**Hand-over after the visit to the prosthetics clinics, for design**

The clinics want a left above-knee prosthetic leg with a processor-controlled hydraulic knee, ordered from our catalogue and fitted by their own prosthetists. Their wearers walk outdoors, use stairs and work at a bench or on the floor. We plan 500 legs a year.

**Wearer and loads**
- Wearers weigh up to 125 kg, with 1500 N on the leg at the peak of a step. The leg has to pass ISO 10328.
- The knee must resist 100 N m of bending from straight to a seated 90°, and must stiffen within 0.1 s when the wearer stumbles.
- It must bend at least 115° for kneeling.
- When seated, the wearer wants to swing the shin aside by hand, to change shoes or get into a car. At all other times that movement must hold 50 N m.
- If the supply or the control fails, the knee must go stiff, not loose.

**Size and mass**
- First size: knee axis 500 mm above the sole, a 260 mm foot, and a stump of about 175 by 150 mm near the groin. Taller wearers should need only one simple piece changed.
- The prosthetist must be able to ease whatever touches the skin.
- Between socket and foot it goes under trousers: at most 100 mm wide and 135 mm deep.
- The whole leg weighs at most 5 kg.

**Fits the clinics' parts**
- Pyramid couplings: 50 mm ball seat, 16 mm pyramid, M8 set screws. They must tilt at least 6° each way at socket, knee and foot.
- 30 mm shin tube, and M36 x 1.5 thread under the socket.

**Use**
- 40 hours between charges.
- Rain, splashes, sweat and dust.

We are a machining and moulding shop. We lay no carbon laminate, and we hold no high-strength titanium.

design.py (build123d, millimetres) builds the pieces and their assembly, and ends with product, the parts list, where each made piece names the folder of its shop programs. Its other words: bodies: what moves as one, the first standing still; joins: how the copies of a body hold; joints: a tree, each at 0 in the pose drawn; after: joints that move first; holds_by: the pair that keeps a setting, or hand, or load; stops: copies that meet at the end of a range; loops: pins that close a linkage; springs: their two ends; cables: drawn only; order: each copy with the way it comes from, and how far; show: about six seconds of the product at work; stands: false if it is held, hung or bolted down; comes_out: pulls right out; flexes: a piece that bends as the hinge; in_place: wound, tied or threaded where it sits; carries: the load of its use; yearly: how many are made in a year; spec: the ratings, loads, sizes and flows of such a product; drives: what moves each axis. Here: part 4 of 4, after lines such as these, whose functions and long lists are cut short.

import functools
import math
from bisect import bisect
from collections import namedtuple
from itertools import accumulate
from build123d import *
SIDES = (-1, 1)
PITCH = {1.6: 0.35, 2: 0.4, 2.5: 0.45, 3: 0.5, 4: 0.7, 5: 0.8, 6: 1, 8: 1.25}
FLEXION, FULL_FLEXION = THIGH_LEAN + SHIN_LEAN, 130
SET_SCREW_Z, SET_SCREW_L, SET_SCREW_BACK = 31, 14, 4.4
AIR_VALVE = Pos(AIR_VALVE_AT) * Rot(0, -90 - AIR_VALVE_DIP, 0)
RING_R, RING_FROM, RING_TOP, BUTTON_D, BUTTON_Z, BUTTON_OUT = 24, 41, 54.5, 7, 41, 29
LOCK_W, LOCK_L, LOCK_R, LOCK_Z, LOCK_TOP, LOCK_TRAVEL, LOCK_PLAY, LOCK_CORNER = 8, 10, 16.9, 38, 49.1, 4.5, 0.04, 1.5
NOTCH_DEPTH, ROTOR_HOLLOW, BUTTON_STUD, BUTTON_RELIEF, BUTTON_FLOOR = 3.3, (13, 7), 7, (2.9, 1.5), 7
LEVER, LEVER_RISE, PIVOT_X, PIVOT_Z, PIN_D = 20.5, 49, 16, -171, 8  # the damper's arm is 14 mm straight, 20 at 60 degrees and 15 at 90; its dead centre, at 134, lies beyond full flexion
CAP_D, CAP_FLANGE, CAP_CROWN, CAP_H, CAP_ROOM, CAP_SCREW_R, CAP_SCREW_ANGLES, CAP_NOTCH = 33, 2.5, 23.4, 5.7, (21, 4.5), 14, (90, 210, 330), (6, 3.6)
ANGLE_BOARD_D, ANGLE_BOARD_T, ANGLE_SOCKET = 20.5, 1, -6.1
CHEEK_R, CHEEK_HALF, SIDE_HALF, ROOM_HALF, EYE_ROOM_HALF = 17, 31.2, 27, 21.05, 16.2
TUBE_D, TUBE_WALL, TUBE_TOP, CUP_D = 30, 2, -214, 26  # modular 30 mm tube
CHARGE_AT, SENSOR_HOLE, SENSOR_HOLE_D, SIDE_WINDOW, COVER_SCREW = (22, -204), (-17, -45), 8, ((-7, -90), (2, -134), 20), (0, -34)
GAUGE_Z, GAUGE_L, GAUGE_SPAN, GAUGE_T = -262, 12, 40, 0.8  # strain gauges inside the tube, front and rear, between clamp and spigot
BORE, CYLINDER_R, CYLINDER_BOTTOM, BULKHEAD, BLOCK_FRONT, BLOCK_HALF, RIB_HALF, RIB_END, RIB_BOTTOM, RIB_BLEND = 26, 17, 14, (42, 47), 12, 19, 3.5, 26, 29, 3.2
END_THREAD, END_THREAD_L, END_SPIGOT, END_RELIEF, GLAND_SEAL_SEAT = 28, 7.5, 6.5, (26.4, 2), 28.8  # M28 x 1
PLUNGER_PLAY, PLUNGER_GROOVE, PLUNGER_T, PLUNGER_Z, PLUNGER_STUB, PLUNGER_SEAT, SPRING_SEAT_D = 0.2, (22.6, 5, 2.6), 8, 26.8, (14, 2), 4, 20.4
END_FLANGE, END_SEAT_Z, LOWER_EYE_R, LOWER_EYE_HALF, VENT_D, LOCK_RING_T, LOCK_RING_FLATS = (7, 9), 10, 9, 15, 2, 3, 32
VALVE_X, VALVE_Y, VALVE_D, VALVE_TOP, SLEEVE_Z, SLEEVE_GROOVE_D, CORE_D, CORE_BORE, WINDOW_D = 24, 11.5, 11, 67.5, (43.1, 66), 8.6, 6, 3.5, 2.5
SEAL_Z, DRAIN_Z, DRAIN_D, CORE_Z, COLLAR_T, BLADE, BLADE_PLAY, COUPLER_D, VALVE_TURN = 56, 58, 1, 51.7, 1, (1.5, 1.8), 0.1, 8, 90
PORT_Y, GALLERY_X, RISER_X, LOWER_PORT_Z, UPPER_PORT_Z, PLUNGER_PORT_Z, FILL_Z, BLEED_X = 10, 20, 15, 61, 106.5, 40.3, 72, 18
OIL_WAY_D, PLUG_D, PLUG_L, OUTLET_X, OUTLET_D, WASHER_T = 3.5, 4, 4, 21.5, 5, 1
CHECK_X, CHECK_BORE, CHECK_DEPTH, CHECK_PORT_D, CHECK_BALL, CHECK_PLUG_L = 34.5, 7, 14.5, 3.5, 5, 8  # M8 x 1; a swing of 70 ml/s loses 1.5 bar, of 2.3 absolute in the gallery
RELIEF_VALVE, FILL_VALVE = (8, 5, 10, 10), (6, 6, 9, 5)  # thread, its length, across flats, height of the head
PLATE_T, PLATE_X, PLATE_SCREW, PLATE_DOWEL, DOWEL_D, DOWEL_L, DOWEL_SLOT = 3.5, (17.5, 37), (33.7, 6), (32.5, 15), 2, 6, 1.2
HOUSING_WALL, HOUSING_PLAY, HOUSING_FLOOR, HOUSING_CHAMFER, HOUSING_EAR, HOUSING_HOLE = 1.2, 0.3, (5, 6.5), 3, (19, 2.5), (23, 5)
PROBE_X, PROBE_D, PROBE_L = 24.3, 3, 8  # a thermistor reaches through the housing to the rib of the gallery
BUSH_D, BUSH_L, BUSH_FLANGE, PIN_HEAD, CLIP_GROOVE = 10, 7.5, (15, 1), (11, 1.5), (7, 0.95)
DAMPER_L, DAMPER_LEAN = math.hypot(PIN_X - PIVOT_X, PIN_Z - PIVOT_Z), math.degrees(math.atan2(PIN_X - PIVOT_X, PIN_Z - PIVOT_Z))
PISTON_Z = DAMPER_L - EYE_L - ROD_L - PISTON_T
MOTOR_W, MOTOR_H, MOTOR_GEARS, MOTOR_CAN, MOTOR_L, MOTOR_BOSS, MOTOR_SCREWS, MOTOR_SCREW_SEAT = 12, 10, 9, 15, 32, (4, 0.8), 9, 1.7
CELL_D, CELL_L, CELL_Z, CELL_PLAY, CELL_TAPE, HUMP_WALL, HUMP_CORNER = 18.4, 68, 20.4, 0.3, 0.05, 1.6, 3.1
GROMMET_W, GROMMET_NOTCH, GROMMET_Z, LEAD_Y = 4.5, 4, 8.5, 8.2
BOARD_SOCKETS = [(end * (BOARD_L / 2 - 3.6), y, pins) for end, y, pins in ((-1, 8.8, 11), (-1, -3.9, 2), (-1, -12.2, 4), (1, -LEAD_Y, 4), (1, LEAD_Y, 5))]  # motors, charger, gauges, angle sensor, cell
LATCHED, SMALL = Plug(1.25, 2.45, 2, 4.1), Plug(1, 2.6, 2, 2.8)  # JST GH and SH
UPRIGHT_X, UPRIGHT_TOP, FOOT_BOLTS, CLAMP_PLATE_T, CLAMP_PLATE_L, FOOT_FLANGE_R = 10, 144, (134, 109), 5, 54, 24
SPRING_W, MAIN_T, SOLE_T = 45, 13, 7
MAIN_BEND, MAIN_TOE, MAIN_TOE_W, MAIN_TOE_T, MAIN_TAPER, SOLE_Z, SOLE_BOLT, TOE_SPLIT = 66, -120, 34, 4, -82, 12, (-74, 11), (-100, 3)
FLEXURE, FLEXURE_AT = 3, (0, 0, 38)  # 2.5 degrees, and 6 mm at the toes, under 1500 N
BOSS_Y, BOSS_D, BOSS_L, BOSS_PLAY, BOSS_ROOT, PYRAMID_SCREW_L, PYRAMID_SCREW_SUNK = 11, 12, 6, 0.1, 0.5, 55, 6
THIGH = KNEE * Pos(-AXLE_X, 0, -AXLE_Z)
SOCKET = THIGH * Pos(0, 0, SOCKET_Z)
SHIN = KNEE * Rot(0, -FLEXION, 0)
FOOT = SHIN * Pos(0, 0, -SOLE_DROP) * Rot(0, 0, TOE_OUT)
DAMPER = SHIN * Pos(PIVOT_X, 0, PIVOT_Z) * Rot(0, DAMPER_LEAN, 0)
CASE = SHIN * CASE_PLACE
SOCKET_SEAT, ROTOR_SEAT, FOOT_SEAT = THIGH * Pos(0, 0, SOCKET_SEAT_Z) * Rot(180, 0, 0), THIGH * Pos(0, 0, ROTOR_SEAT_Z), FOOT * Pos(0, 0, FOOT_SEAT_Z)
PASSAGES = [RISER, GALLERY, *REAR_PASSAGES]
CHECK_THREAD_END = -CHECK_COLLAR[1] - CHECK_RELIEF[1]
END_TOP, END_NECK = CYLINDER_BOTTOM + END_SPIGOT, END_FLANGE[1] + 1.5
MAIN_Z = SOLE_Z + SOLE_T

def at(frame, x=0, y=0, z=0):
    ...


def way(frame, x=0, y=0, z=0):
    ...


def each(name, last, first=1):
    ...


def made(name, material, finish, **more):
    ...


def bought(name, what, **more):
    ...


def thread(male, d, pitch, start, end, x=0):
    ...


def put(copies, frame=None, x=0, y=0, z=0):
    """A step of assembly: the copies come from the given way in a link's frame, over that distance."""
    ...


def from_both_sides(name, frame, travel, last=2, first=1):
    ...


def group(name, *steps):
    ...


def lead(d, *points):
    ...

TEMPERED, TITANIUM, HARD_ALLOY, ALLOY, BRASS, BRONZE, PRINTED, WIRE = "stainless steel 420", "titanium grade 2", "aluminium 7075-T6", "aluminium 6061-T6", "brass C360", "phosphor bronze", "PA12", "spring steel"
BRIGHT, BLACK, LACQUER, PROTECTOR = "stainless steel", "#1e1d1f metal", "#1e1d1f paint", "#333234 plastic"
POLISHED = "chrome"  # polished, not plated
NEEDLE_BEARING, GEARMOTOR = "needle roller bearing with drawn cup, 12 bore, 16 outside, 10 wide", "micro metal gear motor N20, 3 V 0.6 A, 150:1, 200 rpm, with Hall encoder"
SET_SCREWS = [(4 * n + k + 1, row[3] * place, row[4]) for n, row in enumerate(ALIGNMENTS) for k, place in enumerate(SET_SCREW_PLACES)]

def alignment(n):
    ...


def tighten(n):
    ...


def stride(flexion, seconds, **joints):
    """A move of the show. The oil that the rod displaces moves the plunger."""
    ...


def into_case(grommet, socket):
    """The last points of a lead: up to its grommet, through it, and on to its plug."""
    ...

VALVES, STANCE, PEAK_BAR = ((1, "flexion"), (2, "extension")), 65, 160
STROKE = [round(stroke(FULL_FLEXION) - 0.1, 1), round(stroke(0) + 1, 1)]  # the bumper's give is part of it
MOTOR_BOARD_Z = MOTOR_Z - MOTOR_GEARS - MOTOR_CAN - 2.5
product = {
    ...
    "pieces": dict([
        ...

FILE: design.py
        made("End cap", HARD_ALLOY, "aluminium", threads=[thread(True, END_THREAD, 1, END_NECK, END_TOP)]),
        made("Lock ring", HARD_ALLOY, "aluminium", threads=[thread(False, END_THREAD, 1, 0, LOCK_RING_T)]),
        bought("Eye bush", f"flanged composite bush 8 x 10 x {BUSH_L}, flange 15", material="steel", finish="steel", grams=2.3),
        made("Upper pin", TEMPERED, BRIGHT),
        made("Lower pin", TEMPERED, BRIGHT),
        bought("Pin clip", "DIN6799 7", flexible=True),
        bought("Oil plug", f"ball expander sealing plug {PLUG_D} x {PLUG_L} for drilled oil ways, 350 bar", material="stainless steel 303", finish=BRIGHT, grams=0.3),
        bought("Relief valve", f"screw-in pressure relief valve M8 x 1, set to {PEAK_BAR} bar", material="steel", finish="steel", grams=7, threads=[thread(True, 8, 1, -RELIEF_VALVE[1], 0)]),
        bought("Fill valve", "self-closing oil filling valve M6 with ball check", material="stainless steel 303", finish=BRIGHT, grams=3.8, threads=[thread(True, 6, PITCH[6], -FILL_VALVE[1], 0)]),
        bought("Bleed screw", "ISO4762 M4x6"),
        made("Check plug", "stainless steel 303", "blackened steel", threads=[thread(True, 8, 1, -CHECK_PLUG_L, CHECK_THREAD_END)]),
        *(bought(f"{name} seal", f"bonded seal {size}, steel ring with NBR lip", material="steel", finish="zinc steel", grams=grams) for name, size, grams in (("Fill", "M6 6.7x11x1", 0.4), ("Bleed", "M4 4.5x7x1", 0.15), ("Check", "M8 8.7x14x1", 0.6))),
        bought("Check ball", f"BALL {CHECK_BALL}"),
        made("Check spring", WIRE, "steel"),
        made("Valve sleeve", TEMPERED, BRIGHT),
        bought("Sleeve seal", "ORING 8.5x1.5", material="rubber NBR"),
        made("Valve core", "bearing steel 100Cr6", "steel"),
        bought("Core seal", "ORING 4.2x1", material="rubber NBR"),
        made("Coupler", BRASS, "brass"),
        bought("Stop screw", "ISO4026 M2x4"),
        bought("Oil thermistor", f"NTC thermistor probe 10k in a flat-ended brass sleeve {PROBE_D} x {PROBE_L}, 150 C", material=BRASS, finish="brass", grams=0.3),
        made("Motor plate", HARD_ALLOY, "aluminium"),
        bought("Plate dowel", f"ISO2338 {DOWEL_D}x{DOWEL_L}"),
        made("Motor housing", PRINTED, PROTECTOR),
        bought("Housing grommet", "cable grommet for a 5 hole in a 1.5 mm wall, bore 3", material="rubber EPDM", finish="black rubber", grams=0.1),
        bought("Plate screw", "ISO4762 M3x12"),
        bought("Valve motor", GEARMOTOR, material="steel", finish="steel", grams=10.5, threads=[thread(False, 1.6, PITCH[1.6], 0, -1.5, side * MOTOR_SCREWS / 2) for side in SIDES]),
        bought("Valve motor shaft", GEARMOTOR, material="steel", finish="steel", grams=1.5),
        bought("Motor screw", "ISO4762 M1.6x3"),
        made("Electronics case", PRINTED, PROTECTOR),
        made("Gasket", "foam", "black foam"),
        made("Lid", ALLOY, BLACK),
        bought("Vent membrane", "self-adhesive acoustic vent, 6 across, waterproof membrane on mesh", material="fabric", finish="white fabric", grams=0.01),
        made("Main board", "FR4", "green"),
        *(bought(f"{name} plug", f"JST GH plug, {pins} pins, keyed and latched, crimped on its lead", material="nylon PA66", finish="white plastic", grams=0.1) for name, pins in (("Motor", 11), ("Charger", 2), ("Sensor", 4), ("Battery", 5))),
        bought("Angle plug", "JST SH plug, 4 pins, keyed, crimped on its lead", material="nylon PA66", finish="white plastic", grams=0.1),
        bought("Battery", "lithium-ion 18650 battery pack 3.6 V 3300 mAh with protection circuit, thermistor and lead", material="steel", finish="blue plastic", grams=48),
        bought("Grommet", "slit cable grommet for an open notch in a 2 mm wall, for leads of 2.5 to 3", material="rubber EPDM", finish="black rubber", grams=0.2),
        bought("Board insert", "INSERT M2x3"),
        bought("Board screw", "ISO7045 M2x4"),
        bought("Lid insert", "INSERT M2.5x4"),
        bought("Lid screw", "ISO7045 M2.5x8"),
        bought("Case insert", "INSERT M3x4"),
        bought("Case screw", "ISO10642 M3x10"),
        made("Calf cover", "TPU", PROTECTOR),
        made("Kneecap", "TPU", PROTECTOR),
        made("Cover clasp", PRINTED, PROTECTOR),
        bought("Cover spacer", "round aluminium spacer for M4, 4.2 bore, 6 outside, 10 long", material=ALLOY, finish="aluminium", grams=0.4),
        bought("Cover washer", "ISO7089 M4", finish="blackened steel"),
        bought("Cover screw", "ISO7380 M4x16", finish="blackened steel"),
        made("Tube", HARD_ALLOY, "aluminium"),
        bought("Strain gauge", "foil strain gauge half bridge, 2 x 1000 ohm, 90 degree rosette, with solder tabs and sealing coat", material="polyimide", finish="brown plastic", grams=0.1),
        made("Ankle receiver", TEMPERED, POLISHED),
        made("Foot adapter", HARD_ALLOY, BLACK),
        made("Clamp plate", HARD_ALLOY, BLACK),
        bought("Foot bolt", "ISO4762 M8x30", finish="blackened steel"),
        made("Main spring", HARD_ALLOY, LACQUER),
        made("Sole spring", HARD_ALLOY, LACQUER),
        bought("Sole bolt", "ISO10642 M6x35"),
        bought("Sole washer", "ISO7089 M6"),
        bought("Sole nut", "ISO7040 M6"),
        made("Heel wedge", "foam", "dark grey foam"),
        made("Foot shell", "silicone", "#d8a47e rubber"),
        made("Foot pyramid", TEMPERED, BLACK),
        bought("Pyramid screw", f"ISO4762 M6x{PYRAMID_SCREW_L}"),
    ]),
    "bodies": {
        "socket": ["Socket frame-1", "Inner socket-1", "Anchor-1", "Socket pyramid-1"],
        "adapter": ["Double adapter-1"],
        "rotor": ["Rotor-1"],
        "rotator": ["Rotator body-1", "Rotator nut-1", "Nut screw-1", *each("Rotator washer", 2), "Button spring-1"],
        "button": ["Release button-1", "Lock bolt-1"],
        "head": ["Knee head-1", "Axle-1", "Axle screw-1", "Magnet cup-1", "Magnet-1", *each("Bearing needles", 2), "Upper pin-1", "Pin clip-1"],
        "shin": ["Knee frame-1", *each("Bearing cup", 2), *each("Thrust washer", 2), *each("Axle seal", 2), *each("Bumper", 2), "Axle cap-1", "Lead seal-1", "Blind cap-1", *each("Cap screw", 6), "Angle board-1", "Angle plug-1",
                 "Frame grommet-1", "Charging socket-1", "Dust cap-1", "Lower pin-1", "Pin clip-2",
                 "Electronics case-1", "Gasket-1", "Lid-1", "Vent membrane-1", "Main board-1", "Battery-1", *(copy for name in ("Grommet", "Board insert", "Board screw", "Lid insert", "Lid screw", "Case insert", "Case screw") for copy in each(name, 4)),
                 "Motor plug-1", "Charger plug-1", *each("Sensor plug", 2), "Battery plug-1", "Calf cover-1", "Kneecap-1", "Cover clasp-1",
                 *each("Cover spacer", 2), *each("Cover washer", 2), *each("Cover screw", 2), "Clamp screw-2", "Tube-1", *each("Strain gauge", 2), "Ankle receiver-1"],
        "damper": ["Cylinder-1", "Gland-1", "Gland seal-1", "Rod guide-1", "Rod seal-1", "Wiper-1", "Return spring-1", "Plunger spring-1", "End cap-1", "Lock ring-1", *each("Eye bush", 4, 3), *each("Oil plug", len(PASSAGES)),
                   "Relief valve-1", "Fill valve-1", "Fill seal-1", "Bleed screw-1", "Bleed seal-1", "Oil thermistor-1", "Motor plate-1", "Motor housing-1", "Housing grommet-1", *each("Motor screw", 4),
                   *(copy for name in ("Check plug", "Check seal", "Check ball", "Check spring", "Valve sleeve", "Sleeve seal", "Plate dowel", "Plate screw", "Valve motor") for copy in each(name, 2))],
        "piston": ["Piston-1", "Piston seal-1", "Guide band-1", "Piston rod-1", *each("Eye bush", 2)],
        "plunger": ["Plunger-1", "Plunger seal-1"],
        **{f"{name} core": [f"Valve core-{k}", f"Core seal-{k}", f"Coupler-{k}", f"Stop screw-{k}", f"Valve motor shaft-{k}"] for k, name in VALVES},
        "foot": ["Foot adapter-1", "Foot pyramid-1", *each("Pyramid screw", 2), "Clamp plate-1", *each("Foot bolt", 2), "Main spring-1"],
        "sole": ["Sole spring-1", *each("Sole bolt", 2), *each("Sole washer", 2), *each("Sole nut", 2), "Heel wedge-1", "Foot shell-1"],
        **{f"screw {k}": [f"Set screw-{k}"] for k, _, _ in SET_SCREWS},
    },
    "joins": [
        ["Socket frame-1", "Anchor-1", "overmould"], ["Anchor-1", "Socket pyramid-1", "clamp"], ["Knee frame-1", "Tube-1", "clamp"], ["Ankle receiver-1", "Tube-1", "press"],
        ["Magnet cup-1", "Axle-1", "glue"], ["Magnet-1", "Magnet cup-1", "glue"], ["Angle board-1", "Axle cap-1", "glue"], *([copy, "Knee frame-1", "glue"] for copy in each("Bumper", 2)), ["Oil thermistor-1", "Cylinder-1", "glue"],
        *([copy, "Tube-1", "glue"] for copy in each("Strain gauge", 2)),
        *([copy, "Knee frame-1", "press"] for copy in each("Bearing cup", 2)), *([copy, "Cylinder-1", "press"] for copy in [*each("Valve sleeve", 2), *each("Plate dowel", 2), *each("Oil plug", len(PASSAGES))]),
        *([copy, "Piston rod-1", "press"] for copy in each("Eye bush", 2)), *([copy, "End cap-1", "press"] for copy in each("Eye bush", 4, 3)),
        ["Pin clip-1", "Upper pin-1", "snap"], ["Pin clip-2", "Lower pin-1", "snap"], ["Kneecap-1", "Calf cover-1", "snap"], ["Cover clasp-1", "Calf cover-1", "snap"],
        ["Heel wedge-1", "Sole spring-1", "glue"], ["Foot shell-1", "Sole spring-1", "snap"], ["Dust cap-1", "Charging socket-1", "press"], ["Dust cap-1", "Calf cover-1", "snap"],
        # A bead of sealant keeps water from the angle sensor, the needles and the valve motors
        *([copy, "Knee frame-1", "glue"] for copy in ("Axle cap-1", "Blind cap-1")), *([copy, "Motor plate-1", "glue"] for copy in ("Motor housing-1", "Cylinder-1")), ["Oil thermistor-1", "Motor housing-1", "glue"],
        # Knurled inserts, melted in with a hot tip
        *([copy, "Electronics case-1", "press"] for name in ("Board insert", "Lid insert", "Case insert") for copy in each(name, 4)),
        # Adhesive tape that peels off for a change
        ["Battery-1", "Lid-1", "glue"], ["Vent membrane-1", "Lid-1", "glue"],
        # Anaerobic thread lock and sealant. The alignment set screws and all other screws into metal get medium thread lock too
        *([copy, "Cylinder-1", "glue"] for copy in ("Relief valve-1", "End cap-1", "Gland-1")), ["Lock ring-1", "End cap-1", "glue"], ["Rod guide-1", "Gland-1", "glue"],
        ["Piston-1", "Piston rod-1", "glue"], *([f"Stop screw-{k}", f"Coupler-{k}", "glue"] for k, _ in VALVES),
        *([copy, "Rotator body-1", "glue"] for copy in ("Rotator nut-1", "Nut screw-1")), ["Release button-1", "Lock bolt-1", "glue"], ["Axle screw-1", "Knee head-1", "glue"], *([copy, "Foot adapter-1", "glue"] for copy in each("Foot bolt", 2)),
        *([copy, "Foot pyramid-1", "glue"] for copy in each("Pyramid screw", 2)),
    ],
    "joints": [
        alignment(0),
        alignment(1),
        {"name": "rotator", "type": "hinge", "on": "rotor", "moves": "rotator", "at": at(ROTOR_SEAT), "axis": way(THIGH, z=1), "after": {"release": LOCK_TRAVEL}, "holds_by": ["Lock bolt-1", "Rotor-1"]},
        {"name": "release", "type": "slide", "on": "rotator", "moves": "button", "at": at(THIGH, 0, -LOCK_R, BUTTON_Z), "axis": way(THIGH, y=1), "range": [0, LOCK_TRAVEL]},
        alignment(2),
        {"name": "knee", "type": "hinge", "on": "head", "moves": "shin", "at": at(SHIN), "axis": way(SHIN, y=-1), "range": [-FLEXION, FULL_FLEXION - FLEXION], "holds_by": "load"},  # the wearer swings it
        {"name": "damper pivot", "type": "hinge", "on": "shin", "moves": "damper", "at": at(DAMPER), "axis": way(DAMPER, y=1), "range": [-7, 1.5]},
        {"name": "piston", "type": "slide", "on": "damper", "moves": "piston", "at": at(DAMPER, z=PISTON_Z), "axis": way(DAMPER, z=1), "range": STROKE},
        {"name": "plunger", "type": "slide", "on": "damper", "moves": "plunger", "at": at(DAMPER, z=PLUNGER_Z), "axis": way(DAMPER, z=1), "holds_by": "load",  # the oil presses it onto its spring
         "range": [END_TOP - PLUNGER_Z, BULKHEAD[0] - PLUNGER_Z - PLUNGER_T - PLUNGER_STUB[1]]},
        *({"name": f"{name} valve", "type": "hinge", "on": "damper", "moves": f"{name} core", "at": at(DAMPER, VALVE_X, side * VALVE_Y, CORE_Z), "axis": way(DAMPER, z=1), "range": [0, VALVE_TURN]}
          for side, name in zip(SIDES, ("flexion", "extension"))),
        alignment(3),
        {"name": "foot flexure", "type": "hinge", "on": "foot", "moves": "sole", "at": at(FOOT, *FLEXURE_AT), "axis": way(FOOT, y=1), "range": [-FLEXURE, FLEXURE], "flexes": "Main spring-1"},  # the leaf bends along its length
        *({"name": f"set screw {k}", "type": "screw", "on": body, "moves": f"screw {k}", "at": at(place), "axis": way(place, z=1), "pitch": PITCH[8], "range": [0, (SET_SCREW_L - 1) / PITCH[8] * 360], "comes_out": True} for k, place, body in SET_SCREWS),
    ],
    "loops": [{"between": ["piston", "head"], "at": at(DAMPER, z=DAMPER_L), "axis": way(DAMPER, y=1)}],
    "stops": [{"joint": "knee", "at": -FLEXION, "between": ["Knee head-1", "Bumper-1"]}, {"joint": "knee", "at": FULL_FLEXION - FLEXION, "between": ["Knee head-1", "Bumper-2"]},
              {"joint": "release", "at": 0, "between": ["Lock bolt-1", "Rotor-1"]}, {"joint": "release", "at": LOCK_TRAVEL, "between": ["Lock bolt-1", "Rotator body-1"]},
              *({"joint": f"{name} valve", "at": end, "between": [f"Stop screw-{k}", f"Valve sleeve-{k}"]} for k, name in VALVES for end in (0, VALVE_TURN))],
    "springs": [{"copy": "Return spring-1", "from": ["damper", at(DAMPER, z=BULKHEAD[1])], "to": ["piston", at(DAMPER, z=PISTON_Z)]},
                {"copy": "Plunger spring-1", "from": ["damper", at(DAMPER, z=END_SEAT_Z)], "to": ["plunger", at(DAMPER, z=PLUNGER_Z + PLUNGER_SEAT)]},
                {"copy": "Button spring-1", "from": ["rotator", at(THIGH, 0, BUTTON_FLOOR, BUTTON_Z)], "to": ["button", at(THIGH, 0, LOCK_L - LOCK_R, BUTTON_Z)]},
                {"copy": "Main spring-1", "from": ["foot", at(FOOT, UPRIGHT_X + MAIN_T / 2, 0, UPRIGHT_TOP)], "to": ["sole", at(FOOT, MAIN_TOE, 0, MAIN_Z + MAIN_T / 2)]}],
    # The wearer's hip swings the knee and the damper brakes it; the controller moves only the two valves.
    "drives": [{"joint": f"{name} valve", "by": [f"Valve motor-{k}", f"Valve motor shaft-{k}"], "rated": 0.015, "peak": 0.06, "speed": 1200} for k, name in VALVES],

    # Rails: VBAT, 3.6 V and 1.3 A peak from the protected cell through a 2 A fuse, feeds the DRV8847 motor driver and the 3.3 V, 0.25 A regulator for processor, sensors, radio and buzzer.
    #   VIN, 5 V and 0.3 A from the charging socket through a 0.5 A fuse and a diode, feeds the MCP73831 charger, which the processor holds off when the cell is too hot or cold.
    #   RESERVE, a 0.47 F capacitor charged from VBAT, feeds VBAT through a diode when the cell, its plug or the fuse fails: 0.5 J are of use, and turning the flexion valve to stance takes 0.1.
    # Flexion and extension motor (0.6 A at stall) with their Hall encoders: one bridge each and four timer inputs, by the eleven-core motor lead, which parts inside the motor housing.
    # Oil thermistor: the ADS1220's fourth input and ground, by the motor lead. From 70 degrees C the buzzer calls for a rest, and from 85 the flexion valve stays at stance until the damper has cooled.
    # Knee angle sensor: I2C, by the four-core sensor lead. The inertial unit sits on the main board. The cell's lead has plus, minus and thermistor.
    # Front and rear strain gauge: one half bridge each on the ADS1220, by the four-core gauge lead. The rear one is fed the other way round, so that the two are one full bridge for the load on the leg.
    #   Their mean, read against a matched divider, is the toe moment; stance is released only on both.
    # Such a leg has no stop button: on a low or lost supply or a watchdog reset the flexion valve is turned to high resistance and the buzzer sounds.
    "cables": [
        lead(3, ("damper", DAMPER, (HOUSING_HOLE[0], 0, HOUSING_FLOOR[1] + 1), (0, 0, -1)), ("damper", DAMPER, (HOUSING_HOLE[0], 0, HOUSING_FLOOR[0] - 3), (0, 0, -1)),
             ("shin", SHIN, (PIVOT_X + 6, LEAD_Y - 2, PIVOT_Z - 1.5 * LOWER_EYE_R), (-1, 0.2, 0)), *into_case(1, 0)),
        *(lead(1.5, ("damper", DAMPER, (VALVE_X, side * (VALVE_Y - MOTOR_W / 2), MOTOR_BOARD_Z), (0, -side, 0)), ("damper", DAMPER, (HOUSING_HOLE[0], side * 0.7, HOUSING_FLOOR[1] + 1), (0, 0, -1))) for side in SIDES),
        lead(1, ("damper", DAMPER, (PROBE_X, 0, RIB_BOTTOM - PROBE_L), (0, 0, -1)), ("damper", DAMPER, (HOUSING_HOLE[0] + 1, 0, HOUSING_FLOOR[1] + 1), (0, 0, -1))),
        lead(2.5, ("shin", SHIN, (CHARGE_AT[0] - 13, 0, CHARGE_AT[1]), (-1, 0, 0)), ("shin", SHIN, (-4, 0, -191), (-0.2, 0, 1)), *into_case(2, 1)),
        lead(2.5, ("shin", SHIN, (-11, 0, GAUGE_Z + GAUGE_L / 2), (0, 0, 1)), ("shin", SHIN, (-7, -7, TUBE_TOP + 14), (0, 0, 1)), *into_case(0, 2)),
        lead(1, ("shin", SHIN, (11.7, 0, GAUGE_Z - GAUGE_L / 2), (0, 0, -1)), ("shin", SHIN, (0, 0, GAUGE_Z - 13), (-1, 0, 0)), ("shin", SHIN, (-11.7, 0, GAUGE_Z - GAUGE_L / 2), (0, 0, 1))),
        lead(2.5, ("shin", SHIN, (0, -CHEEK_HALF - 2, ANGLE_SOCKET - SMALL.mouth - SMALL.grip), (0, 0, -1)), ("shin", SHIN, (0, -CHEEK_HALF - CAP_NOTCH[1] / 2, -CAP_D / 2), (0, 0, -1)),
             ("shin", SHIN, (-12, -CHEEK_HALF - 2, -32), (-1, 0, -1.4)), ("shin", SHIN, (SENSOR_HOLE[0], -24, SENSOR_HOLE[1]), (-0.2, 1, -0.4)), *into_case(3, 3)),
        lead(1.5, ("shin", CASE, (CELL_L / 2, 0, CELL_Z - 6), (1, 0.6, -0.2)), ("shin", CASE, (38.5, 4, 9.5), (0, 1, -0.6)), ("shin", CASE, (BOARD_SOCKETS[4][0] + LATCHED.mouth + LATCHED.grip, LEAD_Y, GROMMET_Z), (-1, 0, 0))),
    ],
    "order": [
        put("Knee frame-1"),
        *(put([f"Bearing cup-{k}", f"Bearing needles-{k}"], SHIN, y=side * 15) for k, side in ((1, -1), (2, 1))),
        put("Bumper-1", SHIN, z=30),
        put("Bumper-2", SHIN, x=35),
        put("Charging socket-1", SHIN, x=25),
        put("Frame grommet-1", SHIN, y=-12),
        group("damper",
              put("Cylinder-1"),
              *(put(f"Oil plug-{k}", DAMPER, *(-10 * Vector(hole.along))) for k, hole in enumerate(PASSAGES, 1)),
              *(step for name in ("Check ball", "Check spring", "Check seal", "Check plug") for step in from_both_sides(name, DAMPER, 20)),
              *(put(copy, DAMPER, y=-15) for copy in ("Fill seal-1", "Fill valve-1")),
              put("Relief valve-1", DAMPER, z=80),
              put(each("Plate dowel", 2), DAMPER, z=-10),
              *(step for k, _ in VALVES for name, seal, side in (("sleeve", "Sleeve", -1), ("core", "Core", 1))
                for step in (group(f"{name} {k}", put(f"Valve {name}-{k}"), put(f"{seal} seal-{k}", DAMPER, z=side * 15)), put(f"@{name} {k}", DAMPER, z=-70))),
              group("plunger", put("Plunger-1"), put("Plunger seal-1", DAMPER, z=10)),
              put("@plunger", DAMPER, z=-30),
              put("Plunger spring-1", DAMPER, z=-25),
              group("end cap", put("End cap-1"), put("Lock ring-1", DAMPER, z=15), *from_both_sides("Eye bush", DAMPER, 10, 4, 3)),
              put("@end cap", DAMPER, z=-20),
              group("valve drives",
                    put("Motor plate-1"),
                    *(put([f"Valve motor-{k}", f"Valve motor shaft-{k}"], DAMPER, z=-15) for k, _ in VALVES),
                    put(each("Motor screw", 4), DAMPER, z=15),
                    put(each("Coupler", 2), DAMPER, z=12),
                    put(each("Stop screw", 2), DAMPER, x=6)),
              put("@valve drives", DAMPER, z=-80),
              put("Oil thermistor-1", DAMPER, z=-30),
              group("motor housing", put("Motor housing-1"), put("Housing grommet-1", DAMPER, z=-6)),
              put("@motor housing", DAMPER, z=-60),
              put(each("Plate screw", 2), DAMPER, z=-50),
              put("Return spring-1", DAMPER, z=70),
              group("rod",
                    put("Gland-1"),
                    put("Gland seal-1", DAMPER, z=-10),
                    put("Rod seal-1", DAMPER, z=25),
                    put("Rod guide-1", DAMPER, z=20),
                    put("Wiper-1", DAMPER, z=8),
                    group("bushed rod", put("Piston rod-1"), *from_both_sides("Eye bush", DAMPER, 10)),
                    put("@bushed rod", DAMPER, z=70),
                    group("piston", put("Piston-1"), put("Piston seal-1", DAMPER, z=-10), put("Guide band-1", DAMPER, z=10)),
                    put("@piston", DAMPER, z=-16)),
              put("@rod", DAMPER, z=50),
              # Oil is pumped in through a 3 micron filter at the fill valve until it leaves the bleed port without air; with the bleed screw shut, 1 ml more pushes the plunger off its stop. The oil is no piece here
              *(put(copy, DAMPER, y=15) for copy in ("Bleed seal-1", "Bleed screw-1")),
              put("Knee head-1", DAMPER, x=-20, z=40),
              put("Upper pin-1", THIGH, y=-45),
              put("Pin clip-1", THIGH, x=20)),
        put("@damper", SHIN, x=80),
        *(step for k in (1, 2) for step in (group(f"washer {k}", put(f"Thrust washer-{k}"), put(f"Axle seal-{k}", SHIN, y=5)), put(f"@washer {k}", SHIN, z=40))),
        group("axle", put("Axle-1"), put("Magnet cup-1", SHIN, y=-8), put("Magnet-1", SHIN, y=-8)),
        put("@axle", SHIN, y=-70),
        put("Axle screw-1", THIGH, x=-30),
        put("Lower pin-1", SHIN, y=-65),
        put("Pin clip-2", SHIN, x=20),
        group("sensor cap", put("Axle cap-1"), put("Angle board-1", SHIN, y=8), put("Angle plug-1", SHIN, z=-12), put("Lead seal-1", SHIN, y=8)),
        put("@sensor cap", SHIN, y=-10),
        put("Blind cap-1", SHIN, y=10),
        *from_both_sides("Cap screw", SHIN, 12, 6),
        group("pylon", put("Tube-1"), put("Ankle receiver-1", SHIN, z=-45), put(each("Strain gauge", 2), SHIN, z=60)),
        put("@pylon", SHIN, z=-55),
        put("Clamp screw-2", SHIN, y=40),
        group("electronics",
              put("Electronics case-1"),
              put(each("Board insert", 4) + each("Lid insert", 4), CASE, z=20),
              *(put([f"Case insert-{k}", f"Case insert-{k + 2}"], CASE, y=side * 8) for k, side in ((1, -1), (2, 1))),
              put("Main board-1", CASE, z=20),
              put(each("Board screw", 4), CASE, z=20),
              *({"put": plugs, "path": [[2 * v for v in way(CASE, x=end)], [20 * v for v in way(CASE, z=1)]]}
                for end, plugs in ((-1, ["Motor plug-1", "Charger plug-1", "Sensor plug-1"]), (1, ["Sensor plug-2", "Battery plug-1"]))),
              put(each("Grommet", 4), CASE, z=15),
              put("Gasket-1", CASE, z=10),
              group("battery lid", put("Lid-1"), put("Vent membrane-1", CASE, z=-5), put("Battery-1", CASE, z=-20)),
              put("@battery lid", CASE, z=20),
              put(each("Lid screw", 4), CASE, z=15)),
        put("@electronics", CASE, z=40),
        *(put([f"Case screw-{k}", f"Case screw-{k + 2}"], CASE, y=side * 15) for k, side in ((1, -1), (2, 1))),
        {"put": ["Calf cover-1"], "in_place": "opened"},  # spread at its seam, it goes on from the front
        *(step for name in ("Cover spacer", "Cover washer", "Cover screw") for step in from_both_sides(name, SHIN, 25)),
        put("Cover clasp-1", SHIN, x=15),
        put("Dust cap-1", SHIN, x=25),
        group("foot",
              put("Sole spring-1"),
              put("Heel wedge-1", FOOT, z=10),
              put("Main spring-1", FOOT, z=40),
              put(each("Sole bolt", 2), FOOT, z=-36),
              put(each("Sole washer", 2), FOOT, z=15),
              put(each("Sole nut", 2), FOOT, z=15),
              group("foot adapter", put("Foot adapter-1"), put("Foot pyramid-1", FOOT, z=10), put(each("Pyramid screw", 2), FOOT, z=-65)),
              put("@foot adapter", FOOT, x=-20),
              put("Clamp plate-1", FOOT, x=10),
              put(each("Foot bolt", 2), FOOT, x=30),
              {"put": ["Foot shell-1"], "in_place": "opened"}),  # stretched over the springs, toes first
        put("@foot", SHIN, z=-25),
        *tighten(3),
        group("rotator",
              put("Rotator body-1"),
              put("Button spring-1", THIGH, y=-30),
              put("Lock bolt-1", THIGH, z=20),
              put("Release button-1", THIGH, y=-20),
              *(put(copy, THIGH, z=15) for copy in ("Rotator washer-1", "Rotor-1")),
              *(put(copy, THIGH, z=30) for copy in ("Rotator washer-2", "Rotator nut-1")),
              put("Nut screw-1", THIGH, y=8)),
        put("@rotator", THIGH, z=25),
        *tighten(2),
        put("Double adapter-1", THIGH, z=25),
        *tighten(1),
        group("socket",
              put("Anchor-1"),
              put("Socket frame-1", THIGH, z=40),  # it is moulded round the prongs, and both leave the mould as one
              put("Socket pyramid-1", THIGH, z=-20),
              put("Clamp screw-1", THIGH, y=30),
              put("Inner socket-1", THIGH, z=320),
              group("air valve", put("Air valve-1"), put("Air valve washer-1", SOCKET * AIR_VALVE, z=20)),
              {"put": ["@air valve"], "path": [[20 * v for v in way(SOCKET * AIR_VALVE, z=-1)], [320 * v for v in way(THIGH, x=0.1, z=1)]]},
              *(put(copy, SOCKET * AIR_VALVE, z=15) for copy in ("Air valve washer-2", "Air valve ring-1"))),
        put("@socket", THIGH, z=25),
        *tighten(0),
        put("Kneecap-1", SHIN, x=-90),
    ],
    "show": [
        stride(0, 0.7, flexion_valve=STANCE, extension_valve=40),
        stride(15, 0.4, foot_flexure=-FLEXURE, extension_valve=0),
        stride(2, 0.4, foot_flexure=FLEXURE, flexion_valve=0),
        stride(65, 0.6, foot_flexure=0, flexion_valve=35),
        stride(0, 0.7, flexion_valve=STANCE, extension_valve=40),
        stride(FULL_FLEXION, 1.2, flexion_valve=55, extension_valve=0),
        stride(90, 0.4, release=LOCK_TRAVEL),
        stride(90, 0.7, rotator=80),
        stride(90, 0.6, rotator=0),
        stride(FLEXION, 0.4, release=0, flexion_valve=0),
    ],
    "carries": [{"on": ["Foot shell-1"], "newtons": 1500, "way": way(SHIN, z=1)}],  # a wearer of 125 kg at the peak of a step
    "spec": {
        "grams": 4500,
        "volts": 3.6,
        "run_hours": 40,
        "loads": [{"joint": "knee", "newton_metres": 100}, {"joint": "rotator", "newton_metres": 50}, {"in": "Cylinder-1", "bar": PEAK_BAR}],
        "flows": [{"of": "oil", "bar": PEAK_BAR, "in": at(DAMPER, 8, 0, z), "out": at(DAMPER, GALLERY_X, 0, PLUNGER_PORT_Z + 10), "open": {f"{name} valve": 0}, "shut": {f"{name} valve": VALVE_TURN}, "bore": 2}
                  for name, z in (("flexion", LOWER_PORT_Z), ("extension", UPPER_PORT_Z))],
    },
}
